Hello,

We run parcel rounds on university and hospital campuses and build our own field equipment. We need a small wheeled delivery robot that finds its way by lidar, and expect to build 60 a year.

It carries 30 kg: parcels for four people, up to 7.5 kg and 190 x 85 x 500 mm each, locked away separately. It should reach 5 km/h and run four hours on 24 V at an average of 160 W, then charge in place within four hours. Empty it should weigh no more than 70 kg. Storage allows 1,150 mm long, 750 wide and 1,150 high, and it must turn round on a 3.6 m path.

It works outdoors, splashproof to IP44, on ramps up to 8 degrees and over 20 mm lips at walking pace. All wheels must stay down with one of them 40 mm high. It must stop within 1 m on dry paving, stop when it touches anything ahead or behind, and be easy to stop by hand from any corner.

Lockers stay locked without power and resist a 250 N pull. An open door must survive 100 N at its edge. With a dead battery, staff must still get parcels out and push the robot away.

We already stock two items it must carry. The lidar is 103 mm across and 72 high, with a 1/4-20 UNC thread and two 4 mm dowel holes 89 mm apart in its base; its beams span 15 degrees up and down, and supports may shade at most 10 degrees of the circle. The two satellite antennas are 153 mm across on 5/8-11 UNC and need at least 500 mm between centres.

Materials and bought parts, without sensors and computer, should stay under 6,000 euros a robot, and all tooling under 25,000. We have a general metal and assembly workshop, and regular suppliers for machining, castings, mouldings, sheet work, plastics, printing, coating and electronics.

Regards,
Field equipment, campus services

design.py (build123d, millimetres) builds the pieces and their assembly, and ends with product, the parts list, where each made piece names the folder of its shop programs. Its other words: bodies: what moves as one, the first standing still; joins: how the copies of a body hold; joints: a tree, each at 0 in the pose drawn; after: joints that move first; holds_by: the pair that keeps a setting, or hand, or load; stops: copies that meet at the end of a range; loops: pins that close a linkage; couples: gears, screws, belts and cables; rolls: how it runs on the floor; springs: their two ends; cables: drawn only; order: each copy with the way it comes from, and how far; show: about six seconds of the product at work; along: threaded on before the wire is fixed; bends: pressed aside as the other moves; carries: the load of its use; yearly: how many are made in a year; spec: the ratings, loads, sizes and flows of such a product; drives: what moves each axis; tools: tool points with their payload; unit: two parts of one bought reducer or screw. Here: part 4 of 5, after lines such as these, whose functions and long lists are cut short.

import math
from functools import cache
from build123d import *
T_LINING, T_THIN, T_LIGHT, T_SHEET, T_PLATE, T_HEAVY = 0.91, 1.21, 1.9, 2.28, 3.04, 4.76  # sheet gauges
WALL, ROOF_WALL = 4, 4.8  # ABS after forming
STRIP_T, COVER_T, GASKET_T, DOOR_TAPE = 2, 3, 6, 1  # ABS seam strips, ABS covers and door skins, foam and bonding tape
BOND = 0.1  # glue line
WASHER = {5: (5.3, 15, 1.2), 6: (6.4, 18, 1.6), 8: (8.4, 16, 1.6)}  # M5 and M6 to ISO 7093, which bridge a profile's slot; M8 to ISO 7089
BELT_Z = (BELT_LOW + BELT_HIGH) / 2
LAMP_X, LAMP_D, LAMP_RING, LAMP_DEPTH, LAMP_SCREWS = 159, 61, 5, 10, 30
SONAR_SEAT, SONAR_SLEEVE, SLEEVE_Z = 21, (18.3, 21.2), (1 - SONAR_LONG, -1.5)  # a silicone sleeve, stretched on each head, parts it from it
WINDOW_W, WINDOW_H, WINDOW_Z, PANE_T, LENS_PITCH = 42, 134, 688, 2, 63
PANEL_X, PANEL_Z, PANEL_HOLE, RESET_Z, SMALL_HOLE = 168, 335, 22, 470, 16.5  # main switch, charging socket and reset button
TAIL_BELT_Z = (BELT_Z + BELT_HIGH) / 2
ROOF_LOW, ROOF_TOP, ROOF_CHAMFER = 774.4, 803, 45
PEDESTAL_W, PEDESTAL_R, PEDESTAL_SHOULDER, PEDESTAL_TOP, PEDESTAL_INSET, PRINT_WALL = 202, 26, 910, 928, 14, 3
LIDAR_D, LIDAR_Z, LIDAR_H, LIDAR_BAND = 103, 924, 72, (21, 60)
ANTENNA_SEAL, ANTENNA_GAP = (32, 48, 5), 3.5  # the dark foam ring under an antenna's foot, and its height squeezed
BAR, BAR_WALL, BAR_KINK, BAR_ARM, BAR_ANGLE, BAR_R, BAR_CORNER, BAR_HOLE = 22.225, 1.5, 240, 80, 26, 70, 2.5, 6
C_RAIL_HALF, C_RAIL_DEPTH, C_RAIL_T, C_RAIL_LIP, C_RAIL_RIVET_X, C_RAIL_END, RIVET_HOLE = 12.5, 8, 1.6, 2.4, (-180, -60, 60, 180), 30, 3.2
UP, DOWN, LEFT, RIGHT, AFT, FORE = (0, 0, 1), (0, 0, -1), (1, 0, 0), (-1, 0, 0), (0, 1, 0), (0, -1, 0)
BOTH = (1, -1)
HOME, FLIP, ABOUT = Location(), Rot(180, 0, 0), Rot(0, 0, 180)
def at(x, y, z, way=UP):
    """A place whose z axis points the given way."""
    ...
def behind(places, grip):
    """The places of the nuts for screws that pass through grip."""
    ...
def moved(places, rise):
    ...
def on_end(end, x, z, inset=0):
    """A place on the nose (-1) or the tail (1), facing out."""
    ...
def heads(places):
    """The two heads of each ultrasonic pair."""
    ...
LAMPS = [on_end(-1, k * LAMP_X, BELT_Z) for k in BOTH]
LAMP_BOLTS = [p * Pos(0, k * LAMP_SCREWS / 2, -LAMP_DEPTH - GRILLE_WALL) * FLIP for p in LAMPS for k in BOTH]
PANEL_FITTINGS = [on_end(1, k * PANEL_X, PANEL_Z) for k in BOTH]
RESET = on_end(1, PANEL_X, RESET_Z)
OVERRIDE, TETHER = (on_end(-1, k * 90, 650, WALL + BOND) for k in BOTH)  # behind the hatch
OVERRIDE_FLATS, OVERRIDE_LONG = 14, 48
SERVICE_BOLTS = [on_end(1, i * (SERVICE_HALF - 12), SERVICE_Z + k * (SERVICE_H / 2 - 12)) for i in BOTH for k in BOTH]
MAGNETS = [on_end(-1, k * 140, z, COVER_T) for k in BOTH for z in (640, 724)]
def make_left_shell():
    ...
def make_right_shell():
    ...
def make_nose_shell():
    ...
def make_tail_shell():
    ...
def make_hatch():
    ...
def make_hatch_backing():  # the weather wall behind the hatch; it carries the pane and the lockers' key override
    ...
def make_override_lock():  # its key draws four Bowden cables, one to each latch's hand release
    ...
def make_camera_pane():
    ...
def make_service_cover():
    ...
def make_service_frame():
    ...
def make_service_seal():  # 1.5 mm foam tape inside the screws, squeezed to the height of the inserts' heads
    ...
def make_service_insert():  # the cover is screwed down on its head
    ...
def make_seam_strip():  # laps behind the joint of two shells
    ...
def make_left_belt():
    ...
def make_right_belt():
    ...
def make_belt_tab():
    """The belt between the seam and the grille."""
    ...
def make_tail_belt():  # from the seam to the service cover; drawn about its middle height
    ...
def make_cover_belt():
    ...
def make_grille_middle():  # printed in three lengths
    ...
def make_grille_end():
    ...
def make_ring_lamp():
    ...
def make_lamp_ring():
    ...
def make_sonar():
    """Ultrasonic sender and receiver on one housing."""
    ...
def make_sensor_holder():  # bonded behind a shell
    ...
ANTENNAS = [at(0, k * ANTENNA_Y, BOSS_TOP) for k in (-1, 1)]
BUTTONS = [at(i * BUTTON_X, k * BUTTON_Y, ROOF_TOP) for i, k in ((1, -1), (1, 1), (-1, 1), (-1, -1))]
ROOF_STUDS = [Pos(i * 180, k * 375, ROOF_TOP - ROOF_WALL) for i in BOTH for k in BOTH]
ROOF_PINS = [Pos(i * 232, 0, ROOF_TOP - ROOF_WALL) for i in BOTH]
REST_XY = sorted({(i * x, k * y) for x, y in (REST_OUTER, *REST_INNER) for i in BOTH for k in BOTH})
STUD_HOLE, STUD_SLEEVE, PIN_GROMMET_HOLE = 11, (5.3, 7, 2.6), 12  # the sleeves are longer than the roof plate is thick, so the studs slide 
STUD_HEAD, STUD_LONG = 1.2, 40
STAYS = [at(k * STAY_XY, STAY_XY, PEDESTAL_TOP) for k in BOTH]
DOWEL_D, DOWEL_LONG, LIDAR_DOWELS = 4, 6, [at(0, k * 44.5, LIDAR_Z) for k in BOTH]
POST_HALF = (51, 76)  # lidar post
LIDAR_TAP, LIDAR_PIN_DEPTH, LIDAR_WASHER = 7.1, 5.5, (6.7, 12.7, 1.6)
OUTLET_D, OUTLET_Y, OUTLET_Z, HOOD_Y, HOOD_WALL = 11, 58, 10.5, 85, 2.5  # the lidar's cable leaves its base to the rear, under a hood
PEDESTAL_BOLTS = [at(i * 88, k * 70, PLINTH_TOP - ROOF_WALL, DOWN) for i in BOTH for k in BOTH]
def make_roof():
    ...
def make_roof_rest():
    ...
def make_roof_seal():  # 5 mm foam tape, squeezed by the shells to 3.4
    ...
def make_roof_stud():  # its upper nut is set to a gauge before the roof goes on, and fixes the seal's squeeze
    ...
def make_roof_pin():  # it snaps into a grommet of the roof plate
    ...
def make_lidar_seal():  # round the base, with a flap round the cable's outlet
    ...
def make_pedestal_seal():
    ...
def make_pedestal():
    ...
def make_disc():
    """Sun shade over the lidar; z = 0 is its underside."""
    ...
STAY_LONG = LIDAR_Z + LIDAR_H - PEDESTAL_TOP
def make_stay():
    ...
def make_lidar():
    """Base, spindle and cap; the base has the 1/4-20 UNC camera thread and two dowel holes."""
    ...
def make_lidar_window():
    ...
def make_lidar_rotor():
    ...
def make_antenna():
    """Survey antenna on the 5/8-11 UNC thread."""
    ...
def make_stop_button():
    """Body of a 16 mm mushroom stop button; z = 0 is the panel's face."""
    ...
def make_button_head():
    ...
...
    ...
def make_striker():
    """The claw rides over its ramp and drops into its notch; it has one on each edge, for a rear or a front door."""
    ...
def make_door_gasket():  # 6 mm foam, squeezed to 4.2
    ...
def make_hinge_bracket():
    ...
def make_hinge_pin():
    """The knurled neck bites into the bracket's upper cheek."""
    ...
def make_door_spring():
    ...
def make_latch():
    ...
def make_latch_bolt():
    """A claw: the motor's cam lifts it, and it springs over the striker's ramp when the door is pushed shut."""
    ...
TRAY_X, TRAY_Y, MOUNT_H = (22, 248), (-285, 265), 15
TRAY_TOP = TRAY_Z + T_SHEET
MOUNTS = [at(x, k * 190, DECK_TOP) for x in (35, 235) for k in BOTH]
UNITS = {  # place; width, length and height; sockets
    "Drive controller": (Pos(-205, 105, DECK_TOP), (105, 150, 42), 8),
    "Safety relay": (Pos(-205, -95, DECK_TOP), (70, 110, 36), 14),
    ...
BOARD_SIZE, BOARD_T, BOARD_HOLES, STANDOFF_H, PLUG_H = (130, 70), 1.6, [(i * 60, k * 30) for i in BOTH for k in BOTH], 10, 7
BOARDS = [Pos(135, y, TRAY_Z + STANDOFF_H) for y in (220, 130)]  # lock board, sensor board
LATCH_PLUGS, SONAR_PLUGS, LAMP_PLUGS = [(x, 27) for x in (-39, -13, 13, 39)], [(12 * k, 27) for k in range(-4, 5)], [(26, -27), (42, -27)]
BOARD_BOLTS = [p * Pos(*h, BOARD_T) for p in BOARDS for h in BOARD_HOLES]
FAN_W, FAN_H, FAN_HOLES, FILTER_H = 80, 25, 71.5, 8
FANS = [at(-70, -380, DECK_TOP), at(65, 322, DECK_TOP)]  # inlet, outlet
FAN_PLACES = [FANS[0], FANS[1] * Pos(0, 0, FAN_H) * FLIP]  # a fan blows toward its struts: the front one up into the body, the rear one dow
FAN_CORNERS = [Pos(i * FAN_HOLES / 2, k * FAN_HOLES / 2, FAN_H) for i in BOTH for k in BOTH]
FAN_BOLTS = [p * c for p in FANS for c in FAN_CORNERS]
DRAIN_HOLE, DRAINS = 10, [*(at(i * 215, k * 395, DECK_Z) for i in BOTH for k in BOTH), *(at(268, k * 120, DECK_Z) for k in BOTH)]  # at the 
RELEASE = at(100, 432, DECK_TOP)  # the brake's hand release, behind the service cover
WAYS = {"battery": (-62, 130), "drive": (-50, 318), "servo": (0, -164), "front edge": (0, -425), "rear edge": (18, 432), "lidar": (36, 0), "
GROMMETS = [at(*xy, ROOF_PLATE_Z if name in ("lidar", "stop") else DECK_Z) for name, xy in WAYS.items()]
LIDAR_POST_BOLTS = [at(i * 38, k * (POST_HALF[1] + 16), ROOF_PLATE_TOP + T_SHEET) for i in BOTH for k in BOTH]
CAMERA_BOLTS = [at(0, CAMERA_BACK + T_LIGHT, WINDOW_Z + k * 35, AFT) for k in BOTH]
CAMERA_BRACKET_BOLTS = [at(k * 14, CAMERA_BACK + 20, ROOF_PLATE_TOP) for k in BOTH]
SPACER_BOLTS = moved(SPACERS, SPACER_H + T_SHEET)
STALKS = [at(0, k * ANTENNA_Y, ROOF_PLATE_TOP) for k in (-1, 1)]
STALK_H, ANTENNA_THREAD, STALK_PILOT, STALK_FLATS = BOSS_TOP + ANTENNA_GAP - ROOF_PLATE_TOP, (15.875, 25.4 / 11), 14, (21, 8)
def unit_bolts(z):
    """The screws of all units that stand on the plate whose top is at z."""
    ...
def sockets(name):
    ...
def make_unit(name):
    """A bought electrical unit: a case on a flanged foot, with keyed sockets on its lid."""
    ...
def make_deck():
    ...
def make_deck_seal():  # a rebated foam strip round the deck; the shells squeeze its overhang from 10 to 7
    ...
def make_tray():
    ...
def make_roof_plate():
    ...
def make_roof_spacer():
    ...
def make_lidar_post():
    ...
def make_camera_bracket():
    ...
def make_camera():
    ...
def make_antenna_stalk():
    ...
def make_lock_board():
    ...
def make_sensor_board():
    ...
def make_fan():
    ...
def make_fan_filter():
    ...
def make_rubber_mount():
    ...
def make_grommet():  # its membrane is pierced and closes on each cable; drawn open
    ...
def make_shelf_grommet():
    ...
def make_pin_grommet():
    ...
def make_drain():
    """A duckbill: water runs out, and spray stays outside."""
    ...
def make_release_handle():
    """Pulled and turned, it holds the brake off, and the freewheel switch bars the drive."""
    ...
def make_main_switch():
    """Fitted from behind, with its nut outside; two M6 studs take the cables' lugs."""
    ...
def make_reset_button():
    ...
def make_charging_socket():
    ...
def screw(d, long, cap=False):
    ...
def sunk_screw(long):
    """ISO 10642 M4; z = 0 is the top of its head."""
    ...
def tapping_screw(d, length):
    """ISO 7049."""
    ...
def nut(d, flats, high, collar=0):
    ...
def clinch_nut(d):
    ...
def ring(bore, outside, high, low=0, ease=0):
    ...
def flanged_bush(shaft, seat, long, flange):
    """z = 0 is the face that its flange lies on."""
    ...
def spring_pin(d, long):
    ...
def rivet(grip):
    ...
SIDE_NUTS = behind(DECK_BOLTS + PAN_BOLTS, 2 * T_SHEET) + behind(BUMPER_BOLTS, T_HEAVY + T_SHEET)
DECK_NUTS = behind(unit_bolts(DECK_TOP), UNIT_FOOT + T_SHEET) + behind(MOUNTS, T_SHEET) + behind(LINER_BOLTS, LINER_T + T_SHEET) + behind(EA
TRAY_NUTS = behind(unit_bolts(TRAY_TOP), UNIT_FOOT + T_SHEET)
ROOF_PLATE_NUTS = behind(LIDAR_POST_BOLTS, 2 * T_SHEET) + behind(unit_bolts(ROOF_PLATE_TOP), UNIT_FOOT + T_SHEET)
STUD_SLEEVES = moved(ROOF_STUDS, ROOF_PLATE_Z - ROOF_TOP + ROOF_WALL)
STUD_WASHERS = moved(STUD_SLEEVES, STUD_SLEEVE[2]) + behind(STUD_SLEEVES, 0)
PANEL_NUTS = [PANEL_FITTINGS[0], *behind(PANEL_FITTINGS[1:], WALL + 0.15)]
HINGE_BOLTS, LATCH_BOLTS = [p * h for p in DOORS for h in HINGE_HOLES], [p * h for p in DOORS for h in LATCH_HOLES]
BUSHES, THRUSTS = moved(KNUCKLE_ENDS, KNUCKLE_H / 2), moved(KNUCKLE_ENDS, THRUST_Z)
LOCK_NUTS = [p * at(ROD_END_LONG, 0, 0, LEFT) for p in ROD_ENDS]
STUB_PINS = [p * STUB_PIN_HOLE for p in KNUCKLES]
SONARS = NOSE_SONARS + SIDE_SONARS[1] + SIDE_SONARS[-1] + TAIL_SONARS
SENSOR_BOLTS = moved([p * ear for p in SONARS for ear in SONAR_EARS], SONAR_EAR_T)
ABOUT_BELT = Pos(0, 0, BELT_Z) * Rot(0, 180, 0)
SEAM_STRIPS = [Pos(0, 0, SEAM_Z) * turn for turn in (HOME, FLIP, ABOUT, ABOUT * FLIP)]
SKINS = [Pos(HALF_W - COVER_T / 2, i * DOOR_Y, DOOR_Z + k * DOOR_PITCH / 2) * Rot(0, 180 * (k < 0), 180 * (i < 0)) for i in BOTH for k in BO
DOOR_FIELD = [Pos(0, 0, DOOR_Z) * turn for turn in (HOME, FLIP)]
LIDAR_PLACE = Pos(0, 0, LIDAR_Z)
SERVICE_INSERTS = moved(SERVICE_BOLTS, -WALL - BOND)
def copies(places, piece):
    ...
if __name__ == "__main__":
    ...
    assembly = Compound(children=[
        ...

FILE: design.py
        *copies(BAR_ENDS, make_tube_plug()),  # Tube plug
        *copies(BUMPER_PLACES, make_edge_rail()),  # Edge rail
        *copies(C_RAIL_RIVETS, rivet(C_RAIL_T + BAR_WALL)),  # Rail rivet
        *copies(BUMPER_PLACES, make_safety_edge()),  # Safety edge
        *copies(BUMPER_BOLTS, screw(6, 12)),  # Bumper screw
        HOME * make_belly_pan(),  # Belly pan-1
        *copies(PAN_BOLTS, screw(6, 10)),  # Pan screw
        HOME * make_battery(),  # Battery-1
        HOME * make_battery_strap(),  # Battery strap-1
        HOME * make_battery_pad(),  # Battery pad-1
        *copies(STRAP_BOLTS, screw(5, 8)),  # Strap screw
        *copies(behind(STRAP_BOLTS, 2 * T_SHEET), clinch_nut(5)),  # Strap nut
        HOME * make_deck(),  # Deck-1
        HOME * make_deck_seal(),  # Deck seal-1
        *copies(DECK_BOLTS, screw(6, 10)),  # Deck screw
        *copies(DECK_NUTS, clinch_nut(4)),  # Deck nut
        *copies(GROMMETS, make_grommet()),  # Grommet
        *copies(DRAINS, make_drain()),  # Drain
        RELEASE * make_release_handle(),  # Release handle-1
        *copies(behind([RELEASE], T_SHEET), nut(12, 18, 6)),  # Release nut
        UNITS["Drive controller"][0] * make_unit("Drive controller"),  # Drive controller-1
        UNITS["Safety relay"][0] * make_unit("Safety relay"),  # Safety relay-1
        UNITS["Contactor"][0] * make_unit("Contactor"),  # Contactor-1
        UNITS["19 V converter"][0] * make_unit("19 V converter"),  # 19 V converter-1
        UNITS["12 V converter"][0] * make_unit("12 V converter"),  # 12 V converter-1
        UNITS["5 V converter"][0] * make_unit("5 V converter"),  # 5 V converter-1
        UNITS["Fuse box"][0] * make_unit("Fuse box"),  # Fuse box-1
        UNITS["Breaker"][0] * make_unit("Breaker"),  # Breaker-1
        UNITS["Charge guard"][0] * make_unit("Charge guard"),  # Charge guard-1
        UNITS["Computer"][0] * make_unit("Computer"),  # Computer-1
        UNITS["Router"][0] * make_unit("Router"),  # Router-1
        UNITS["Satellite receiver"][0] * make_unit("Satellite receiver"),  # Satellite receiver-1
        UNITS["Inertial unit"][0] * make_unit("Inertial unit"),  # Inertial unit-1
        *copies(unit_bolts(DECK_TOP), screw(4, 8)),  # Deck unit screw
        *copies(unit_bolts(TRAY_TOP), screw(4, 8)),  # Tray unit screw
        *copies(unit_bolts(ROOF_PLATE_TOP), screw(4, 8)),  # Inertial unit screw
        *copies(FAN_PLACES, make_fan()),  # Fan
        *copies(FANS, make_fan_filter()),  # Fan filter
        *copies(FAN_BOLTS, screw(4, 35)),  # Fan screw
        *copies(MOUNTS, make_rubber_mount()),  # Rubber mount
        HOME * make_tray(),  # Tray-1
        *copies(TRAY_NUTS, clinch_nut(4)),  # Tray nut
        *copies(moved(MOUNTS, MOUNT_H + T_SHEET), screw(4, 8)),  # Tray screw
        *copies(moved(BOARD_BOLTS, -BOARD_T - STANDOFF_H), ring(3, 4.2, STANDOFF_H)),  # Standoff
        BOARDS[0] * make_lock_board(),  # Lock board-1
        BOARDS[1] * make_sensor_board(),  # Sensor board-1
        *copies(BOARD_BOLTS, screw(3, 6)),  # Board screw
        *copies(LINERS, make_arch_liner()),  # Arch liner
        *copies(LINER_BOLTS, screw(4, 8)),  # Liner screw
        *copies(POSTS, make_post()),  # Post
        *copies(RAILS, make_rail()),  # Rail
        *copies(CROSS_RAILS, make_cross_rail()),  # Cross rail
        *copies(RAIL_BOLTS, ring(*WASHER[6])),  # Rail washer
        *copies(moved(RAIL_BOLTS, WASHER[6][2]), screw(6, 35)),  # Rail screw
        *copies(FOOT_BOLTS, screw(6, 20)),  # Foot screw
        *copies(HEAD_BOLTS, screw(6, 16)),  # Head screw
        *copies([Pos(0, 0, z) for z in SHELF_Z], make_shelf()),  # Shelf
        *copies([Pos(WIRE_WAY[0], 0, z - T_THIN / 2) for z in SHELF_Z], make_shelf_grommet()),  # Shelf grommet
        *copies(DOORS, make_inner_wall()),  # Inner wall
        *copies(DOORS, make_outer_wall()),  # Outer wall
        HOME * make_locker_back(),  # Locker back-1
        HOME * make_face_frame(),  # Face frame-1
        *copies(SHELF_RIVETS, rivet(T_THIN + T_LINING)),  # Shelf rivet
        *copies(MIDDLE_RIVETS, rivet(T_THIN + T_LINING)),  # Middle rivet
        *copies(BACK_RIVETS, rivet(T_THIN + T_LINING)),  # Back rivet
        *copies(FACE_RIVETS, rivet(T_THIN + T_SHEET)),  # Face rivet
        *copies(LOCKER_BOLTS, ring(*WASHER[5])),  # Locker washer
        *copies(moved(LOCKER_BOLTS, WASHER[5][2]), screw(5, 25)),  # Locker screw
        *copies(behind(LOCKER_BOLTS, PROFILE + T_THIN), clinch_nut(5)),  # Shelf nut
        *copies(DOORS, make_stop_strip()),  # Stop strip
        *copies(DOOR_FIELD, make_sill_seal()),  # Sill seal
        *copies(DOORS, make_jamb_seal()),  # Jamb seal
        *copies(GOOSENECKS, make_neck_wiper()),  # Neck wiper
        *copies(STRIP_BOLTS, screw(4, 8)),  # Strip screw
        *copies(behind(STRIP_BOLTS, T_PLATE + T_SHEET), clinch_nut(4)),  # Face nut
        *copies(DOORS, make_latch()),  # Latch
        *copies(DOORS, make_latch_bolt()),  # Latch bolt
        *copies(LATCH_BOLTS, screw(4, 10)),  # Latch screw
        *copies(SKINS, make_door_skin()),  # Door skin
        *copies(DOORS, make_door_liner()),  # Door liner
        *copies(GOOSENECKS, make_gooseneck()),  # Gooseneck
        *copies(NECK_BUSHES, flanged_bush(PIN_D, NECK_BUSH_D, NECK_BUSH_LONG, NECK_FLANGE)),  # Neck bush
        *copies([p * NECK_PIN for p in GOOSENECKS], spring_pin(NECK_PIN_D, PIN_LONG)),  # Neck pin
        *copies([p * NECK_SCREW for p in GOOSENECKS], sunk_screw(NECK_SCREW_LONG)),  # Neck screw
        *copies(DOORS, make_striker()),  # Striker

        *copies([p * h for p in DOORS for h in STRIKER_HOLES], sunk_screw(8)),  # Striker screw
        *copies(DOORS, make_door_tape()),  # Door tape
        *copies(DOORS, make_door_gasket()),  # Door gasket
        *copies(DOORS, make_hinge_bracket()),  # Hinge bracket
        *copies(DOORS, make_door_spring()),  # Door spring
        *copies(HINGE_PINS, make_hinge_pin()),  # Hinge pin
        *copies(HINGE_BOLTS, ring(*WASHER[5])),  # Hinge washer
        *copies(moved(HINGE_BOLTS, WASHER[5][2]), screw(5, 30)),  # Hinge screw
        *copies(behind(HINGE_BOLTS, PROFILE + T_PLATE), clinch_nut(5)),  # Hinge nut
        *copies(SPACERS, make_roof_spacer()),  # Roof spacer
        *copies(behind(SPACERS, T_THIN), clinch_nut(4)),  # Spacer nut
        *copies(SPACER_BOLTS, screw(4, 8)),  # Spacer screw
        HOME * make_roof_plate(),  # Roof plate-1
        *copies(ROOF_PLATE_NUTS, clinch_nut(4)),  # Roof plate nut
        HOME * make_lidar_post(),  # Lidar post-1
        *copies(LIDAR_POST_BOLTS, screw(4, 8)),  # Lidar post screw
        *copies(moved(LIDAR_DOWELS, -T_SHEET), ring(0, DOWEL_D, DOWEL_LONG, ease=0.4)),  # Lidar dowel
        LIDAR_PLACE * make_lidar(),  # Lidar-1
        LIDAR_PLACE * make_lidar_window(),  # Lidar window-1
        LIDAR_PLACE * make_lidar_rotor(),  # Lidar rotor-1
        LIDAR_PLACE * make_lidar_seal(),  # Lidar seal-1
        at(0, 0, LIDAR_Z - T_SHEET, DOWN) * ring(*LIDAR_WASHER),  # Lidar washer-1
        at(0, 0, LIDAR_Z - T_SHEET - LIDAR_WASHER[2], DOWN) * screw(6.35, 9.5, True),  # Lidar screw-1
        HOME * make_camera_bracket(),  # Camera bracket-1
        HOME * make_camera(),  # Camera-1
        *copies(CAMERA_BOLTS, screw(4, 10)),  # Camera screw
        *copies(CAMERA_BRACKET_BOLTS, screw(4, 8)),  # Camera bracket screw
        *copies(behind(CAMERA_BRACKET_BOLTS, T_SHEET + T_LIGHT), clinch_nut(4)),  # Camera bracket nut
        *copies(STALKS, make_antenna_stalk()),  # Antenna stalk
        *copies(behind(STALKS, T_SHEET), nut(12, 18, 10.8)),  # Stalk nut
        *copies(moved(ANTENNAS, ANTENNA_GAP), make_antenna()),  # Antenna
        *copies(ANTENNAS, ring(*ANTENNA_SEAL)),  # Antenna seal
        HOME * make_left_shell(),  # Left shell-1
        HOME * make_right_shell(),  # Right shell-1
        HOME * make_nose_shell(),  # Nose shell-1
        HOME * make_tail_shell(),  # Tail shell-1
        *copies(BRACKETS, make_shell_bracket()),  # Shell bracket
        *copies(EARS, make_shell_ear()),  # Shell ear
        *copies(EAR_BOLTS, screw(4, 8)),  # Ear screw
        *copies([p * FLIP for p in PEGS], make_peg()),  # Peg
        *copies(SHELL_NUTS, clinch_nut(4)),  # Shell nut
        *copies(SHELL_BOLTS, screw(4, 8)),  # Shell screw
        *copies(SEAM_STRIPS, make_seam_strip()),  # Seam strip
        HOME * make_left_belt(),  # Left belt-1
        HOME * make_right_belt(),  # Right belt-1
        *copies([Pos(0, 0, TAIL_BELT_Z) * turn for turn in (HOME, Rot(0, 180, 0))], make_tail_belt()),  # Tail belt
        HOME * make_cover_belt(),  # Cover belt-1
        *copies([Pos(0, 0, BELT_Z), ABOUT_BELT], make_belt_tab()),  # Belt tab
        HOME * make_grille_middle(),  # Grille middle-1
        *copies([HOME, ABOUT_BELT * Pos(0, 0, -BELT_Z)], make_grille_end()),  # Grille end
        *copies(LAMPS, make_ring_lamp()),  # Lamp
        *copies(LAMPS, make_lamp_ring()),  # Lamp ring
        *copies(LAMP_BOLTS, screw(3, 8)),  # Lamp screw
        *copies(SONARS[3:], make_sensor_holder()),  # Sensor holder
        *copies(SONARS, make_sonar()),  # Ultrasonic pair
        *copies(heads(SONARS), ring(*SONAR_SLEEVE, SLEEVE_Z[1] - SLEEVE_Z[0], SLEEVE_Z[0])),  # Sensor sleeve
        *copies(SENSOR_BOLTS, tapping_screw(2.9, 9.5)),  # Sensor screw
        HOME * make_hatch_backing(),  # Hatch backing-1
        on_end(-1, 0, WINDOW_Z, WALL + 0.05) * make_camera_pane(),  # Camera pane-1
        HOME * make_hatch(),  # Hatch-1
        OVERRIDE * make_override_lock(),  # Override lock-1
        *copies(behind([OVERRIDE], WALL + 0.12), nut(16, 24, 8)),  # Override nut
        *copies(moved(MAGNETS, -2.05), ring(0, 10, 2)),  # Hatch magnet
        *copies(moved(MAGNETS, -5.05), ring(0, 12, 3)),  # Backing magnet
        HOME * make_service_frame(),  # Service frame-1
        *copies(SERVICE_INSERTS, make_service_insert()),  # Service insert
        HOME * make_service_seal(),  # Service seal-1
        HOME * make_service_cover(),  # Service cover-1
        *copies(SERVICE_BOLTS, screw(4, 8)),  # Service screw
        PANEL_FITTINGS[0] * make_main_switch(),  # Main switch-1
        PANEL_FITTINGS[1] * make_charging_socket(),  # Charging socket-1
        *copies(PANEL_NUTS, nut(PANEL_HOLE, 27, 5)),  # Panel nut
        RESET * make_reset_button(),  # Reset button-1
        *copies(behind([RESET], WALL + 0.12), nut(16, 24, 8)),  # Reset nut
        HOME * make_roof(),  # Roof-1
        HOME * make_roof_seal(),  # Roof seal-1
        *copies([Pos(*xy, ROOF_PLATE_TOP) for xy in REST_XY], make_roof_rest()),  # Roof rest
        *copies(ROOF_STUDS, make_roof_stud()),  # Roof stud
        *copies(ROOF_PINS, make_roof_pin()),  # Roof pin
        *copies(moved(ROOF_PINS, ROOF_PLATE_Z - ROOF_TOP + ROOF_WALL), make_pin_grommet()),  # Pin grommet
        *copies(STUD_SLEEVES, ring(*STUD_SLEEVE)),  # Stud sleeve
        *copies(STUD_WASHERS, ring(*WASHER[5])),  # Stud washer
        *copies(moved(STUD_WASHERS[:4], WASHER[5][2]), nut(5, 8, 2.5)),  # Setting nut
        *copies(moved(STUD_WASHERS[4:], WASHER[5][2]), nut(5, 8, 4.7, 1.5)),  # Roof nut
        HOME * make_pedestal_seal(),  # Pedestal seal-1
        *copies(BUTTONS, make_stop_button()),  # Stop button
        *copies(BUTTONS, make_button_head()),  # Button head
        *copies(behind(BUTTONS, ROOF_WALL), nut(16, 24, 8)),  # Button nut
        HOME * make_pedestal(),  # Pedestal-1
        *copies(PEDESTAL_BOLTS, tapping_screw(4.2, 16)),  # Pedestal screw
        Pos(0, 0, LIDAR_Z + LIDAR_H) * make_disc(),  # Disc-1
        *copies([p * FLIP for p in moved(STAYS, STAY_LONG)], ring(3, 4, 5, -5)),  # Disc insert
        *copies(STAYS, make_stay()),  # Stay
        *copies(behind(STAYS, PRINT_WALL), screw(3, 10)),  # Stay screw
    ])


# ---- Lists for the product
STEEL, STRONG_STEEL, ALLOY_STEEL, SHEET_AL, BAR_AL = "mild steel S235", "structural steel S355", "alloy steel 42CrMo4", "aluminium 5052-H32", "aluminium 6061-T6"
WHITE, GREY, BLACK, GREEN = "white paint", "#45484d paint", "black paint", "#3f9a4a paint"
TRANSAXLE = "transaxle gearbox 20:1 with differential, 24 V 400 W brushless motor, 2 N m spring brake with hand release and its switch, and encoder, IP65"
PIVOT_BEARING = "spherical plain bearing GE 25 UK-2RS, 25 x 42 x 20, sealed and PTFE lined"
SERVO = "geared servo actuator 24 V 50 W 10 N m with driver and absolute output encoder, IP65"
WHEEL, LATCH, ROD_END = "wheel 210 x 55 with air tyre, 2 bar", "locker latch with sprung claw and gear motor actuator 12 V 6 W 1 N m, state switch and hand release", "rod end M8 female"
LIDAR, LAMP, BUTTON = "16-beam lidar 103 x 72 with spindle motor, 12 V 8 W", "LED ring lamp 61 mm 12 V 2 W", "mushroom stop button 16 mm, two break contacts, 24 V 3 A"
PITCH = {3: 0.5, 4: 0.7, 5: 0.8, 6: 1, 6.35: 1.27, 8: 1.25, 10: 1.5, 12: 1.75, 15.875: ANTENNA_THREAD[1], 16: 1, 22: 1.5}
SIDES, CORNERS = ("left", "right"), ("rear upper", "rear lower", "front upper", "front lower")


def made(folder, material, finish, **more):
    return {"folder": folder, "material": material, "finish": finish, **more}


def bought(name, finish=None, grams=None, **more):
    return {"bought": name, **({"finish": finish, "grams": grams} if finish else {}), **more}


def foam(section, grams):
    return bought(f"soft self-adhesive EPDM foam, {section}", "black rubber", grams, material="foam")


def thread(d, places, start, end, male=False):
    """Threads along the z axes of places."""
    return [{"male": male, "d": d, "pitch": PITCH[d], "from": tuple((p * Pos(0, 0, start)).position), "to": tuple((p * Pos(0, 0, end)).position)} for p in places]


def some(name, *numbers):
    return [f"{name}-{n}" for n in numbers]


def run(name, first, last):
    return some(name, *range(first, last + 1))


def nth(n, *names):
    return [f"{name}-{n}" for name in names]


def share(name, n, count):
    """The nth set of count copies."""
    return run(name, count * (n - 1) + 1, count * n)


def joined(names, hosts, how):
    return [[name, host, how] for name, host in zip(names, [hosts] * len(names) if isinstance(hosts, str) else hosts)]


def put(names, way=None, travel=30, **more):
    return {"put": [names] if isinstance(names, str) else names, **({"from": way, "travel": travel} if way else {}), **more}


def axis(place, sign=1):
    return tuple(round(sign * v, 6) + 0 for v in Plane(place).z_dir)


def fit(name, places, travel=15, only=None, sign=1):
    """Steps that bring copies in along their own axes."""
    ways = {}
    for n in only or range(1, len(places) + 1):
        ways.setdefault(axis(places[n - 1], sign), []).append(f"{name}-{n}")
    return [put(names, way, travel) for way, names in ways.items()]


def group(name, way, travel, *steps, **more):
    """Builds a group aside and brings it in."""
    return [{"group": name, "steps": list(steps)}, put("@" + name, way, travel, **more)]


def outward(n):
    return LEFT if n % 2 else RIGHT


def knuckle_steps(n):
    out = outward(n)
    bearings = [[f"Wheel inner ring-{k}", f"Wheel outer ring-{k}"] for k in (2 * n - 1, 2 * n)]
    return [*group(f"knuckle {n}", out, 60, put(f"Knuckle-{n}"), *fit("Kingpin bush", BUSHES, 20, (2 * n - 1, 2 * n)), put(f"Stub axle-{n}", out), *fit("Stub pin", STUB_PINS, 35, [n]), put(f"Steering arm-{n}", UP),
                   put([*share("Arm screw", n, 2), f"Arm pin-{n}"], UP), put(f"Kingpin sleeve-{n}", UP, 70), *fit("Thrust washer", THRUSTS, 5, (2 * n - 1, 2 * n))),
            put(f"Kingpin-{n}", DOWN, 110), put(f"Fork shim-{n}", AFT, 35), put(f"Kingpin washer-{n}", UP), put(f"Kingpin nut-{n}", UP),
            *group(f"front hub {n}", out, 55, put(f"Front hub-{n}"), put(bearings[0], outward(n + 1)), put(f"Bearing spacer-{n}", out), put(bearings[1], out)),
            put(f"Hub washer-{n}", out), put(f"Hub nut-{n}", out)]


def rod_steps(rod, ends):
    return [put(rod), *fit("Lock nut", LOCK_NUTS, 30, ends, -1), *[put(nth(n, "Rod end", "Rod ball"), axis(LOCK_NUTS[n - 1], -1)) for n in ends]]


def bumper_steps(n, out, back):
    return group(f"bumper {n}", out, 100, put(f"Bumper bar-{n}"), put([*share("Bumper bracket", n, 2), f"Cable bush-{n}"], back), put(f"Edge rail-{n}", out),
                 *fit("Rail rivet", C_RAIL_RIVETS, 8, range(6 * n - 5, 6 * n + 1)), put(f"Safety edge-{n}", out), *fit("Tube plug", BAR_ENDS, 15, (2 * n - 1, 2 * n)))


def wall_steps(n):
    aft = AFT if n < 3 else FORE
    return [*group(f"inner wall {n}", UP, 30, put(f"Inner wall-{n}"), put(nth(n, "Latch", "Latch bolt"), FORE if n < 3 else AFT), put(share("Latch screw", n, 2), aft)), put(f"Outer wall-{n}", UP)]


def door_steps(n):
    aft, fore = (AFT, FORE) if n < 3 else (FORE, AFT)
    return [*group(f"door {n}", LEFT, 80, put(f"Door liner-{n}"), put([f"Striker-{n}", *share("Gooseneck", n, 2)], RIGHT), *fit("Neck bush", NECK_BUSHES, 10, (2 * n - 1, 2 * n)),
                   put([c for name in ("Neck pin", "Neck screw", "Striker screw") for c in share(name, n, 2)], LEFT, 20),
                   put(f"Door tape-{n}", LEFT), put(f"Door skin-{n}", LEFT), put(f"Door gasket-{n}", RIGHT), put(f"Door spring-{n}", path=[(0, 0, 8 * aft[1]), (-60, 0, 0)]),
                   *group(f"hinge bracket {n}", aft, 70, put(f"Hinge bracket-{n}"), put(f"Stop strip-{n}", LEFT), put(share("Hinge nut", n, 2), fore, 5), put(f"Jamb seal-{n}", LEFT)),
                   put(f"Hinge pin-{n}", UP, 95), aside={f"Latch bolt-{n}": (0, 0, CLAW_LIFT * aft[1])}),
            put(share("Hinge washer", n, 2), aft), put(share("Hinge screw", n, 2), aft, 35), put(share("Strip screw", n, 2), LEFT)]


def bracket_steps(numbers):
    steps = []
    for n in numbers:
        name, inward = f"Shell bracket-{n}", axis(BRACKETS[n - 1], -1)
        steps += group(f"bracket {n}", inward, 20, put(name), put(f"Peg-{PEGGED.index(n) + 1}", DOWN, 10)) if n in PEGGED else [put(name, inward, 20)]
    return steps


def shell_steps(name, out, n, *steps):
    """A shell is dressed on the bench, offered low, pushed up on its pegs and screwed."""
    return [*group(name, None, 0, *steps, path=[(0, 0, -SHELL_DROP), tuple(80 * v for v in out)]), put(share("Shell screw", n, 2), DOWN, 12)]


def sonar_steps(numbers):
    """The holder is bonded on with a plug gauge through the shell's holes; the pair gets its sleeves and is screwed in from behind."""
    steps = []
    for n in numbers:
        out, inward = axis(SONARS[n - 1]), axis(SONARS[n - 1], -1)
        steps += [put(f"Sensor holder-{n - 3}", inward, 20)] if n > 3 else []
        steps += [*group(f"sensor {n}", inward, 25, put(f"Ultrasonic pair-{n}"), put(share("Sensor sleeve", n, 2), out, 20)), put(share("Sensor screw", n, 2), inward, 15)]
    return steps


def side_steps(n):
    side, out = SIDES[n - 1].capitalize(), outward(n)
    return shell_steps(f"{side} shell", out, n, put(f"{side} shell-1"), *bracket_steps(range(9 * n - 8, 9 * n + 1)), put(f"{side} belt-1", out),
                       *sonar_steps((2 * n + 2, 2 * n + 3)))


def rail_steps(numbers):
    return [*fit("Rail washer", RAIL_BOLTS, 5, numbers), *fit("Rail screw", RAIL_BOLTS, 40, numbers)]


def door_point(n, point):
    return tuple((DOORS[n - 1] * Pos(*point)).position)


def port(name, k):
    return (UNITS[name][0] * sockets(name)[k]).position


def plug(board, xy):
    return (BOARDS[board] * Pos(*xy, BOARD_T + PLUG_H)).position


def lead(d, points, finish="black rubber", last="frame"):
    """A cable along a run of corners, each rounded at 3.5 diameters."""
    p = [Vector(q) for q in points]
    p = [p[0], *(b for a, b, c in zip(p, p[1:], p[2:]) if (b - a).normalized().dot((c - b).normalized()) < 0.9999), p[-1]]
    ways = [(b - a).normalized() for a, b in zip(p, p[1:])]
    cuts = [0, *(3.5 * d * math.tan(math.radians(a.get_angle(b)) / 2) for a, b in zip(ways, ways[1:])), 0]
    through = []
    for a, b, way, first, second in zip(p, p[1:], ways, cuts, cuts[1:]):
        room = (b - a).length - first - second
        through += [["frame", tuple(q), tuple(way)] for q in ((a + way * first, b - way * second) if room > d / 4 else (a + way * (first + room / 2),))]
    through[-1][0] = last
    return {"d": d, "finish": finish, "through": through}


def over(d, a, b, z):
    """Corners from a to b at height z, square to the walls where there is room."""
    a, b = Vector(a), Vector(b)
    turn = [(b.X, a.Y, z)] if min(abs(a.X - b.X), abs(a.Y - b.Y)) > 8 * d else []
    return [(a.X, a.Y, z), *turn, (b.X, b.Y, z)]


def link(d, a, b, z, finish="black rubber", before=(), after=(), last="frame"):
    """A cable that rises from one socket and drops on another; before and after are the corners on the way to those two places."""
    return lead(d, [*before, *([] if before else [a]), *over(d, a, b, z), *(after or [b])], finish, last)


def way(name, dx=0, dy=0, z=0):
    return WAYS[name][0] + dx, WAYS[name][1] + dy, z


def from_panel(place, depth, more):
    """The back of a fitting in a shell, and a point clear of it."""
    return [(place * Pos(0, 0, -depth - k)).position for k in (0, more)]


def from_shell(d, place, depth, socket, finish="grey rubber", z=None):
    """From the back of a lamp, sensor or button to a socket."""
    start, clear = from_panel(place, depth, 30)
    return lead(d, [start, *([clear] if z else []), *over(d, clear, socket, z or start.Z), socket], finish)


def from_roof(d, start, x, socket, z):
    """Over the lockers and down behind the nose."""
    return link(d, (x, DROP_Y, 0), socket, z, before=[*start, (*start[-1][:2], OVER_LOCKERS), (x, DROP_Y, OVER_LOCKERS)])


def from_lidar(k):
    """Out of the base, down under the hood and through the window in the lidar post."""
    x, y, z = -2.5 * k, POST_HALF[1] + 3, LIDAR_Z + OUTLET_Z
    return [(x, OUTLET_Y, z), (x, y, z), (x, y, LIDAR_Z - 28), (x, 40, LIDAR_Z - 55), way("lidar", 3, 3 * k, ROOF_TOP + 15)]


def from_latch(n):
    k = 1 if n < 3 else -1
    x, y, z = WIRE_WAY[0] + (3.5 if n % 2 == 0 else -3.5), 3.5 * k, DOORS[n - 1].position.Z
    return link(3, (x, y, 0), plug(0, LATCH_PLUGS[n - 1]), 412, "grey rubber", [door_point(n, (LATCH_X[0] - 6, LATCH_Y[0] + 6, 0)), door_point(n, (x + 18, LATCH_Y[0] + 6, 0)), (x, y, z - 22)])


def to_release(n):
    """From the key override, over the lockers and down the middle column, to a latch's hand release."""
    i, k = (1 if n % 2 == 0 else -1), (1 if n < 3 else -1)
    x, y, z = WIRE_WAY[0] + 3.5 * i, 3.5 * k, DOORS[n - 1].position.Z + 18
    start, clear = from_panel(OVERRIDE * Pos(2 * i, 2 * k), OVERRIDE_LONG, 40 + 3 * k)
    high = OVER_LOCKERS + 5 + 2 * k
    return lead(2.5, [start, clear, (clear.X, clear.Y, high), (x, -100, high), (x, y, high), (x, y, z + 22), (x + 18, k * (LATCH_Y[0] + 6), z), (LATCH_X[0], k * (LATCH_Y[0] + 6), z)])


def button_lead(n, dx, dy):
    """A stop button's terminal, and a point clear of it."""
    x, y = BUTTONS[n].position.X, BUTTONS[n].position.Y
    return [(x + dx * r, y + dy * r, LOOP_Z) for r in (6.5, 24)]


DROP_Y, OVER_LOCKERS, LOOP_Z, RED = WAYS["stop"][1], 745, ROOF_TOP - 22, "red rubber"
SHELL_OF = ["Left shell-1"] * 9 + ["Right shell-1"] * 9 + ["Hatch backing-1"] * 2 + ["Nose shell-1"] * 2 + ["Tail shell-1"] * 4
SIDE_OF = ["Left chassis side-1"] * 2 + ["Right chassis side-1"] * 2

product = {
    "name": "Parcel delivery robot with lidar",
    "yearly": 60,
    "pieces": {
        "Left chassis side": made("left_side", STEEL, BLACK), "Right chassis side": made("right_side", STEEL, BLACK),
        "Front bulkhead": made("front_bulkhead", STEEL, BLACK), "Pivot bulkhead": made("pivot_bulkhead", STEEL, BLACK),
        "Spring bridge": made("spring_bridge", STEEL, BLACK), "Outrigger": made("outrigger", STEEL, BLACK), "Strut": made("strut", STEEL, BLACK), "Sill arm": made("sill_arm", STEEL, BLACK),
        "Cradle": made("cradle", STEEL, BLACK), "Pivot shaft": made("pivot_shaft", STEEL, BLACK), "Pivot housing": made("pivot_housing", BAR_AL, "aluminium"),
        "Spring seat": made("spring_seat", "acetal (POM)", "white plastic"), "Axle spring": made("axle_spring", "spring steel", "zinc steel"),
        "Rear hub": made("rear_hub", BAR_AL, "aluminium"), "Front hub": made("front_hub", BAR_AL, "aluminium"),
        "Front beam": made("front_beam", STEEL, BLACK), "Knuckle": made("knuckle", "steel C45", "zinc steel"), "Thrust washer": made("thrust_washer", "stainless steel 303", "stainless steel"),
        "Stub axle": made("stub_axle", ALLOY_STEEL, "zinc steel"), "Bearing spacer": made("bearing_spacer", "free-cutting steel 11SMnPb30", "zinc steel"),
        "Steering arm": made("steering_arm", STEEL, "zinc steel"), "Crank": made("crank", STEEL, "zinc steel"), "Servo bracket": made("servo_bracket", STEEL, "zinc steel"),
        "Tie rod": made("tie_rod", ALLOY_STEEL, "zinc steel"), "Drag link": made("drag_link", ALLOY_STEEL, "zinc steel"),
        "Wheel cover": made("wheel_cover", "resin", WHITE), "Bumper bar": made("bumper_bar", STEEL, "silver paint"), "Bumper bracket": made("bumper_bracket", STEEL, "silver paint"),
        "Belly pan": made("belly_pan", SHEET_AL, BLACK), "Battery strap": made("battery_strap", SHEET_AL, "aluminium"), "Battery pad": made("battery_pad", "foam", "black rubber"),
        "Deck": made("deck", SHEET_AL, "aluminium"), "Tray": made("tray", SHEET_AL, "aluminium"), "Arch liner": made("arch_liner", "PP", "black plastic"),
        "Lock board": made("lock_board", "FR4", "green plastic"), "Sensor board": made("sensor_board", "FR4", "green plastic"),
        "Post": made("post", "aluminium 6063-T6", "aluminium"), "Rail": made("rail", "aluminium 6063-T6", "aluminium"), "Cross rail": made("cross_rail", "aluminium 6063-T6", "aluminium"),
        "Shelf": made("shelf", SHEET_AL, "aluminium"), "Inner wall": made("inner_wall", SHEET_AL, "aluminium"), "Outer wall": made("outer_wall", SHEET_AL, "aluminium"),
        "Locker back": made("locker_back", SHEET_AL, "aluminium"), "Face frame": made("face_frame", SHEET_AL, GREEN), "Stop strip": made("stop_strip", STEEL, GREEN),
        "Door skin": made("door_skin", "ABS", WHITE), "Door liner": made("door_liner", BAR_AL, "aluminium"), "Door gasket": made("door_gasket", "foam", "black rubber"),
        "Gooseneck": made("gooseneck", BAR_AL, "aluminium"), "Striker": made("striker", STRONG_STEEL, "zinc steel"),
        "Door tape": made("door_tape", "foam", "grey rubber"), "Shell ear": made("shell_ear", SHEET_AL, "aluminium"), "Cover belt": made("cover_belt", "ABS", GREY),
        "Hinge bracket": made("hinge_bracket", STEEL, GREEN), "Door spring": made("door_spring", "stainless spring steel 301", "stainless steel"),
        "Roof plate": made("roof_plate", SHEET_AL, "aluminium"), "Lidar post": made("lidar_post", SHEET_AL, "aluminium"), "Camera bracket": made("camera_bracket", SHEET_AL, "aluminium"),
        "Antenna stalk": made("antenna_stalk", BAR_AL, "aluminium"),
        "Left shell": made("left_shell", "ABS", WHITE), "Right shell": made("right_shell", "ABS", WHITE), "Nose shell": made("nose_shell", "ABS", WHITE), "Tail shell": made("tail_shell", "ABS", WHITE),
        "Shell bracket": made("shell_bracket", SHEET_AL, "aluminium"), "Seam strip": made("seam_strip", "ABS", "grey plastic"),
        "Left belt": made("left_belt", "ABS", GREY), "Right belt": made("right_belt", "ABS", GREY), "Tail belt": made("tail_belt", "ABS", GREY), "Belt tab": made("belt_tab", "ABS", GREY),
        "Grille middle": made("grille_middle", "resin", BLACK), "Grille end": made("grille_end", "resin", BLACK),
        "Hatch": made("hatch", "ABS", WHITE), "Hatch backing": made("hatch_backing", "ABS", WHITE), "Camera pane": made("camera_pane", "acrylic", "clear"),
        "Service cover": made("service_cover", "ABS", WHITE), "Service frame": made("service_frame", "ABS", "grey plastic"),
        "Roof": made("roof", "ABS", GREY), "Pedestal": made("pedestal", "resin", WHITE), "Disc": made("disc", "ASA", WHITE),
        "Roof rest": made("roof_rest", "ABS", "grey plastic"), "Sensor holder": made("sensor_holder", "ASA", "black plastic"),

        "Axle case": bought(TRANSAXLE, "aluminium", 2200, threads=thread(8, AXLE_BOLTS, -T_HEAVY, -T_HEAVY - AXLE_TAP)),
        "Axle bearing": bought(TRANSAXLE, "steel", 69), "Axle seal": bought(TRANSAXLE, "black rubber", 10, material="rubber NBR"),
        "Left half shaft": bought(TRANSAXLE, "steel", 1250, threads=thread(10, [HOME], HUB_END, STUD_END, True)),
        "Right half shaft": bought(TRANSAXLE, "steel", 520, threads=thread(10, [HOME], HUB_END, STUD_END, True)),
        "Counter gear": bought(TRANSAXLE, "steel", 250), "Drive rotor": bought(TRANSAXLE, "steel", 700), "Drive stator": bought(TRANSAXLE, BLACK, 1600),
        "Drive brake": bought(TRANSAXLE, "zinc steel", 550), "Drive encoder": bought(TRANSAXLE, "black plastic", 50), "Freewheel switch": bought(TRANSAXLE, "#c0281e plastic", 15),
        "Steering servo": bought(SERVO, BLACK, 1050, threads=thread(5, SERVO_BOLTS, -T_PLATE, -15)), "Servo output": bought(SERVO, "steel", 100, threads=thread(4, CRANK_BOLTS, -T_HEAVY, -12)),
        "Rim": bought(WHEEL, GREEN, 390, material="aluminium"), "Tyre": bought(WHEEL, "black rubber", 520, material="rubber"),
        "Pivot inner ring": bought(PIVOT_BEARING, "steel", 50), "Pivot outer ring": bought(PIVOT_BEARING, "steel", 65),
        "Wheel inner ring": bought("BEARING 6202"), "Wheel outer ring": bought("BEARING 6202"),
        "Kingpin sleeve": bought("ground stainless hollow shaft 12 x 8.2, 65 long", "stainless steel", 30),
        "Fork shim": bought("pack of slotted stainless shims 8.4 x 24, 1.5 thick, in leaves of 0.1 to 1", "stainless steel", 4),
        "Kingpin bush": bought("flanged polymer plain bush 12 x 14 x 17, runs dry", "grey plastic", 1.2, material="PA6"),
        "Arm pin": bought("spring pin ISO 8752 5 x 12, stainless", "stainless steel", 1.1), "Crank pin": bought("spring pin ISO 8752 4 x 12, stainless", "stainless steel", 0.7),
        "Pivot shim": bought("pack of shims DIN 988 25 x 35, 1.5 thick, in leaves of 0.1 to 1", "steel", 5), "Axle pin": bought("spring pin ISO 8752 6 x 16, stainless", "stainless steel", 2.2),
        "Stub pin": bought("spring pin ISO 8752 4 x 32, stainless", "stainless steel", 2),
        "Rail washer": bought("large washer ISO 7093 M6", "zinc steel", 2.8), **dict.fromkeys(("Locker washer", "Hinge washer", "Stud washer"), bought("large washer ISO 7093 M5", "zinc steel", 1.5)),
        "Tube plug": bought("ribbed plug for 7/8 inch square tube", "black plastic", 3, material="LDPE"),
        "Roof stud": bought("bonding stud M5 x 40 with 20 mm head", "zinc steel", 8, threads=thread(5, [HOME], -STUD_HEAD, -STUD_HEAD - STUD_LONG, True)),
        "Roof pin": bought("bonding snap stud 8 x 40 with 20 mm head", "black plastic", 4, material="PA6"), "Pin grommet": bought("rubber grommet 8 x 12", "black rubber", 0.5, material="rubber EPDM"),
        "Stud sleeve": bought("spacer sleeve 5.3 x 7 x 2.6", "zinc steel", 0.3), "Lidar washer": bought("washer 1/4 inch, 6.7 x 12.7 x 1.6", "stainless steel", 1),
        "Roof spacer": bought("hexagon spacer M4 x 35, male and female", "zinc steel", 11, threads=thread(4, [HOME], 0, -6, True) + thread(4, [HOME], SPACER_H, SPACER_H - 10)),
        "Service insert": bought("flanged heat-set insert M4 x 4", "brass", 0.6, threads=thread(4, [HOME], WALL + BOND - COVER_T, -WALL)),
        "Rod end": bought(ROD_END, "zinc steel", 32, threads=thread(8, [at(ROD_END_LONG, 0, 0, LEFT)], 0, -17)), "Rod ball": bought(ROD_END, "steel", 9),
        "Hub washer": bought("hardened thick washer 10.5 x 21 x 4", "zinc steel", 8),
        "Cable bush": bought("nylon cable bush 4.4 x 6 x 23", "black plastic", 1, material="PA6"),
        "Key": bought("parallel key DIN 6885 B 5 x 5 x 22", "steel", 4),
        "Buffer": bought("rubber buffer 25 x 55 with M6 stud", "black rubber", 41, material="rubber", threads=thread(6, [HOME], 0, -10, True)),
        "Rubber mount": bought("vibration mount 15 x 15, M4 stud and M4 socket", "black rubber", 7, threads=thread(4, [HOME], 0, -8, True) + thread(4, [HOME], MOUNT_H, MOUNT_H - 7)),
        "Safety edge": bought("pressure-sensitive safety edge 30 x 24 with clip feet, corners formed by its maker, 24 V, 8k2 end resistor", "black rubber", 300, material="rubber EPDM"),
        "Edge rail": bought("aluminium C-rail 25 x 8 for a safety edge, bent and drilled by its maker", BLACK, 115, material="aluminium"),
        "Battery": bought("LiFePO4 battery pack 24 V 30 Ah with protection board, thermistor and charge port, IP65", "#24507a plastic", 7000),
        "Drive controller": bought("brushless motor controller 24 V 25 A, 50 A peak, CAN, with brake output and an enable for each direction", "black paint", 600),
        "Safety relay": bought("two-channel programmable safety relay 24 V 6 A with edge, watchdog, interlock and reset inputs and delayed force-guided contacts for contactor and brake", "yellow plastic", 220),
        "Contactor": bought("two-pole DC contactor 24 V 80 A with mirror contact", "black plastic", 250), "Breaker": bought("circuit breaker 60 A 48 V", "black plastic", 130),
        "Fuse box": bought("blade fuse box 8 ways with negative bus, 100 A", "black plastic", 140),
        "Charge guard": bought("ideal diode module 36 V 20 A with 15 A fuse", "aluminium", 60),
        "19 V converter": bought("DC converter 24 V to 19 V 5 A", "aluminium", 270), "12 V converter": bought("DC converter 24 V to 12 V 6 A", "aluminium", 270),
        "5 V converter": bought("DC converter 24 V to 5 V 3 A", "aluminium", 70),
        "Computer": bought("fanless vehicle computer 19 V 45 W with CAN, USB and Ethernet", "dark grey paint", 1700),
        "Router": bought("gigabit router with mobile modem 12 V 5 W", "black paint", 200), "Satellite receiver": bought("two-antenna satellite receiver 5 V 3 W", "aluminium", 190),
        "Inertial unit": bought("inertial measurement unit, USB 5 V 0.5 W", "orange paint", 45),
        "Fan": bought("fan 80 x 25, 12 V 2 W", "black plastic", 80), "Fan filter": bought("louvred fan filter 80 mm, IP54, its mat behind a snap-off cover", "black plastic", 25, threads=thread(4, FAN_CORNERS, -FAN_H - T_SHEET, -FAN_H - T_SHEET - FILTER_H)),
        "Grommet": bought("membrane grommet 22 x 26", "black rubber", 2, material="rubber EPDM"), "Shelf grommet": bought("rubber grommet 14 x 18", "black rubber", 1, material="rubber EPDM"),
        "Drain": bought("duckbill drain grommet for a 10 mm hole", "black rubber", 1, material="rubber EPDM"),
        "Release handle": bought("twist-lock T-handle with Bowden cable", "#c0281e plastic", 70, threads=thread(12, [HOME], 0, -12, True)),
        "Override lock": bought("key cylinder 16 mm with puller for four Bowden cables", "chrome", 90, threads=thread(16, [HOME], 0, -20, True)),
        "Reset button": bought("push button 16 mm, one make contact, 24 V 1 A, IP65", "#2456a8 plastic", 12, threads=thread(16, [HOME], 0, -16, True)),
        "Latch": bought(LATCH, "zinc steel", 130, threads=thread(4, LATCH_HOLES, -T_LINING, -11)), "Latch bolt": bought(LATCH, "steel", 20),
        "Hinge pin": bought("hinge pin 5 x 90 with head and knurled neck, stainless", "stainless steel", 15),
        "Neck bush": bought("flanged polymer plain bush 5 x 7 x 8, runs dry", "grey plastic", 0.3, material="PA6"), "Neck pin": bought("spring pin ISO 8752 3 x 12, stainless", "stainless steel", 0.4),
        "Lidar": bought(LIDAR, "aluminium", 420, threads=thread(6.35, [HOME], 0, LIDAR_TAP)), "Lidar window": bought(LIDAR, "#123c5a plastic", 35), "Lidar rotor": bought(LIDAR, "black plastic", 375),

        "Lidar screw": bought("socket cap screw 1/4-20 UNC x 3/8", "stainless steel", 5, threads=thread(6.35, [HOME], 0, -9.5, True)),
        "Camera": bought("two-lens camera, USB 5 V 2 W", "#8f9c8a plastic", 130, threads=thread(4, CAMERA_BOLTS, -T_LIGHT, -11)),
        "Antenna": bought("satellite survey antenna 153 mm, 5/8-11 UNC, with its lead and MCX plug through the thread", "white plastic", 380, threads=thread(15.875, [HOME], 0, 18)),
        "Lamp": bought(LAMP, "black plastic", 35, threads=thread(3, [Pos(0, k * LAMP_SCREWS / 2, -LAMP_DEPTH) for k in BOTH], 0, 7)), "Lamp ring": bought(LAMP, "#f4f0ff plastic", 4),
        "Ultrasonic pair": bought("sealed ultrasonic range sensor with sender and receiver and two screw ears, 12 V 0.2 W", "aluminium", 28),
        "Sensor sleeve": bought("silicone decoupling sleeve 18.3 x 21.2 x 12.5 for an ultrasonic head", "black rubber", 1.1, material="silicone"),
        "Stop button": bought(BUTTON, "stainless steel", 18, threads=thread(16, [HOME], 0, -16, True)), "Button head": bought(BUTTON, "#a81420 plastic", 8),
        "Main switch": bought("battery isolator switch 48 V 100 A with key, 22 mm neck and two M6 studs", "black plastic", 110, threads=thread(22, [HOME], -WALL, 8, True)),
        "Charging socket": bought("charging socket 22 mm with cap and pilot contacts, 29 V 10 A", "black plastic", 35, threads=thread(22, [HOME], 0, -18, True)),
        "Panel nut": bought("panel nut M22 x 1.5", "black plastic", 3, threads=thread(22, [HOME], 0, 5)),
        "Sill seal": foam("tape 10 x 12", 8), "Jamb seal": foam("tape 6 x 8", 0.7), "Roof seal": foam("tape 6 x 5", 9), "Deck seal": foam("rebated strip 18 x 12", 55),
        "Pedestal seal": foam("tape 6 x 6", 3), "Lidar seal": foam("tape 3 x 3", 0.3), "Service seal": foam("tape 5 x 1.5", 0.5),
        "Antenna seal": foam("ring 32 x 48 x 5", 0.6), "Neck wiper": foam("slotted pad 28 x 26 x 4", 0.3),
        "Stay": bought("spacer M3 x 68, male and female", WHITE, 4, threads=thread(3, [HOME], 0, 10) + thread(3, [HOME], STAY_LONG, STAY_LONG + 5, True)),
        "Lidar dowel": bought("ISO2338 4x6"), "Hatch magnet": bought("MAGNET 10x2"), "Backing magnet": bought("MAGNET 12x3"),
        # Screws without a lock nut are fitted with medium threadlocker, which is not listed
        **{name: bought(size) for size, names in {
            "ISO7380 M3x6": ["Board screw"], "ISO7380 M3x8": ["Lamp screw"], "ISO7380 M3x10": ["Stay screw"],
            "ISO7380 M4x8": ["Deck unit screw", "Tray unit screw", "Inertial unit screw", "Tray screw", "Liner screw", "Strip screw", "Lidar post screw", "Camera bracket screw", "Service screw", "Spacer screw", "Shell screw", "Ear screw"],
            "ISO7380 M4x10": ["Crank screw", "Latch screw", "Camera screw"], "ISO7380 M4x35": ["Fan screw"],
            "ISO7380 M5x8": ["Strap screw"], "ISO7380 M5x12": ["Servo screw"], "ISO7380 M5x16": ["Seat screw"], "ISO7380 M5x25": ["Locker screw"], "ISO7380 M5x30": ["Hinge screw"],
            "ISO7380 M6x10": ["Pan screw", "Deck screw"], "ISO7380 M6x12": ["Servo bracket screw", "Bumper screw"], "ISO7380 M6x14": ["Arm screw"], "ISO7380 M6x16": ["Wheel screw", "Head screw"],
            "ISO7380 M6x20": ["Foot screw"], "ISO7380 M6x35": ["Rail screw"], "ISO7380 M8x30": ["Link screw"], "ISO7380 M8x40": ["Long link screw"],
            "ISO4762 M6x20": ["Housing screw"], "ISO4762 M8x100": ["Kingpin"], "ISO4762 M8x16": ["Lock stop"], "ISO4762 M8x20": ["Axle screw", "Beam screw"],
            "ISO10642 M4x8": ["Striker screw"], "ISO10642 M4x16": ["Neck screw"], "TAPPING 2.9x9.5": ["Sensor screw"], "TAPPING 4.2x16": ["Pedestal screw"],
            "ISO4035 M5": ["Setting nut"], "ISO4035 M8": ["Lock nut"], "ISO4032 M12": ["Stalk nut"], "ISO4035 M12": ["Release nut"], "ISO4035 M16x1": ["Button nut", "Reset nut", "Override nut"],
            "ISO7040 M5": ["Roof nut"], "ISO7040 M8": ["Beam nut", "Link nut", "Lock stop nut", "Kingpin nut"], "ISO7040 M10": ["Hub nut"], "ISO7089 M8": ["Kingpin washer", "Axle washer"],
            "CLINCH M4": ["Deck nut", "Tray nut", "Roof plate nut", "Face nut", "Camera bracket nut", "Spacer nut", "Shell nut"],
            "CLINCH M5": ["Seat nut", "Strap nut", "Shelf nut", "Hinge nut"], "CLINCH M6": ["Side nut", "Bulkhead nut", "Buffer nut", "Servo bracket nut"],
            "STANDOFF M3x10": ["Standoff"], "STUD M5x8": ["Peg"], "INSERT M3x5": ["Disc insert"],
            "RIVET 3x2.12": ["Shelf rivet", "Middle rivet", "Back rivet"], "RIVET 3x3.1": ["Rail rivet"], "RIVET 3x3.49": ["Face rivet"]}.items() for name in names}},

    "bodies": {
        "frame": ["Left chassis side-1"],
        "rear axle": [*nth(1, "Cradle", "Pivot shaft", "Pivot shim", "Axle case", "Drive stator", "Drive brake", "Drive encoder", "Freewheel switch"),
                      *[c for name in ("Axle bearing", "Axle washer", "Axle screw") for c in run(name, 1, 4)],
                      *[c for name in ("Axle seal", "Axle pin", "Pivot inner ring", "Spring seat", "Seat screw") for c in some(name, 1, 2)]],
        "counter gear": ["Counter gear-1"], "drive rotor": ["Drive rotor-1"], "lidar rotor": ["Lidar rotor-1"],
        **{f"{side} knuckle": [*nth(n, "Knuckle", "Stub axle", "Stub pin", "Steering arm", "Arm pin", "Bearing spacer", "Hub washer", "Hub nut", "Rod ball", "Link nut"),
                               *[c for name in ("Kingpin bush", "Arm screw", "Wheel inner ring") for c in share(name, n, 2)],
                               *(["Rod ball-3", "Long link screw-1"] if n == 1 else ["Link screw-1"])] for n, side in enumerate(SIDES, 1)},
        **{f"front {side} wheel": [*nth(n, "Front hub", "Rim", "Tyre", "Wheel cover"), *share("Wheel outer ring", n, 2), *share("Wheel screw", n, 4)] for n, side in enumerate(SIDES, 1)},
        **{f"rear {side} wheel": [f"{side.capitalize()} half shaft-1", *nth(n, "Rear hub", "Key"), *nth(n + 2, "Rim", "Tyre", "Wheel cover", "Hub washer", "Hub nut"), *share("Wheel screw", n + 2, 4)] for n, side in enumerate(SIDES, 1)},
        "crank": ["Servo output-1", "Crank-1", "Crank pin-1", *run("Crank screw", 1, 4), "Rod ball-4", "Link screw-2", "Link nut-3"],
        "tie rod": ["Tie rod-1", *some("Rod end", 1, 2), *some("Lock nut", 1, 2)], "drag link": ["Drag link-1", *some("Rod end", 3, 4), *some("Lock nut", 3, 4)],
        **{f"{corner} door": [*nth(n, "Door liner", "Door tape", "Door skin", "Door gasket", "Striker"),
                              *[c for name in ("Gooseneck", "Neck bush", "Neck pin", "Neck screw", "Striker screw") for c in share(name, n, 2)]] for n, corner in enumerate(CORNERS, 1)},
        **{f"{corner} bolt": [f"Latch bolt-{n}"] for n, corner in enumerate(CORNERS, 1)}},

    "joins": [
        # MIG welds
        *[[part, f"{side} chassis side-1", "weld"] for part in ("Front bulkhead-1", "Pivot bulkhead-1", "Pivot bulkhead-2", "Spring bridge-1", *run("Strut", 1, 3)) for side in ("Left", "Right")],
        *joined(run("Outrigger", 1, 4), SIDE_OF, "weld"), *joined(run("Sill arm", 1, 4), SIDE_OF, "weld"), *joined(run("Stop strip", 1, 4), run("Hinge bracket", 1, 4), "weld"), ["Pivot shaft-1", "Cradle-1", "weld"],
        *joined(run("Bumper bracket", 1, 4), some("Bumper bar", 1, 1, 2, 2), "weld"),
        *joined(run("Side nut", 1, len(SIDE_NUTS)), [f"{'Left' if p.position.X > 0 else 'Right'} chassis side-1" for p in SIDE_NUTS], "press"),
        *joined(run("Bulkhead nut", 1, 8), some("Pivot bulkhead", 1, 1, 1, 1, 2, 2, 2, 2), "press"), *joined(some("Buffer nut", 1, 2) + some("Seat nut", 1, 2), "Spring bridge-1", "press"),
        *joined(some("Servo bracket nut", 1, 2), "Servo bracket-1", "press"), *joined(run("Strap nut", 1, 4), "Belly pan-1", "press"),
        *joined(run("Deck nut", 1, len(DECK_NUTS)), "Deck-1", "press"), *joined(run("Tray nut", 1, len(TRAY_NUTS)) + run("Standoff", 1, 8), "Tray-1", "press"),
        *joined(run("Roof plate nut", 1, len(ROOF_PLATE_NUTS)), "Roof plate-1", "press"), *joined(some("Lidar dowel", 1, 2), "Lidar post-1", "press"),
        *joined(some("Camera bracket nut", 1, 2), "Camera bracket-1", "press"), *joined(run("Shelf nut", 1, 8), some("Shelf", 1, 1, 1, 1, 3, 3, 3, 3), "press"), *joined(run("Face nut", 1, 8), "Face frame-1", "press"),
        *joined(run("Hinge nut", 1, 8), some("Hinge bracket", 1, 1, 2, 2, 3, 3, 4, 4), "press"), *joined(run("Peg", 1, len(PEGS)), some("Shell bracket", *PEGGED), "press"),
        *joined(run("Shell nut", 1, 8), run("Sill arm", 1, 4) + ["Deck-1"] * 4, "press"), *joined(run("Spacer nut", 1, len(SPACERS)), "Shelf-3", "press"), *joined(run("Service insert", 1, 4), "Service frame-1", "press"), *joined(some("Disc insert", 1, 2), "Disc-1", "press"),
        # Bearings, bushes, plugs, pins and stub axles
        *joined(some("Cable bush", 1, 2), some("Bumper bar", 1, 2), "press"), *joined(run("Tube plug", 1, 4), some("Bumper bar", 1, 1, 2, 2), "press"), *joined(some("Stub pin", 1, 2), some("Knuckle", 1, 2), "press"),
        *joined(some("Axle pin", 1, 2, 1, 2), ["Cradle-1"] * 2 + ["Axle case-1"] * 2, "press"), *joined(some("Pivot outer ring", 1, 2), some("Pivot housing", 1, 2), "press"),
        *joined(run("Wheel outer ring", 1, 4), some("Front hub", 1, 1, 2, 2), "press"), *joined(run("Kingpin bush", 1, 4), some("Knuckle", 1, 1, 2, 2), "press"),
        *joined(run("Thrust washer", 1, 4), some("Kingpin sleeve", 1, 1, 2, 2), "press"), *joined(run("Neck bush", 1, 8), run("Gooseneck", 1, 8), "press"),
        *joined(run("Sensor sleeve", 1, 2 * len(SONARS)), [name for name in run("Ultrasonic pair", 1, len(SONARS)) for _ in BOTH], "press"),
        *joined(run("Neck pin", 1, 8) * 2, run("Gooseneck", 1, 8) + some("Door liner", 1, 1, 2, 2, 3, 3, 4, 4), "press"),
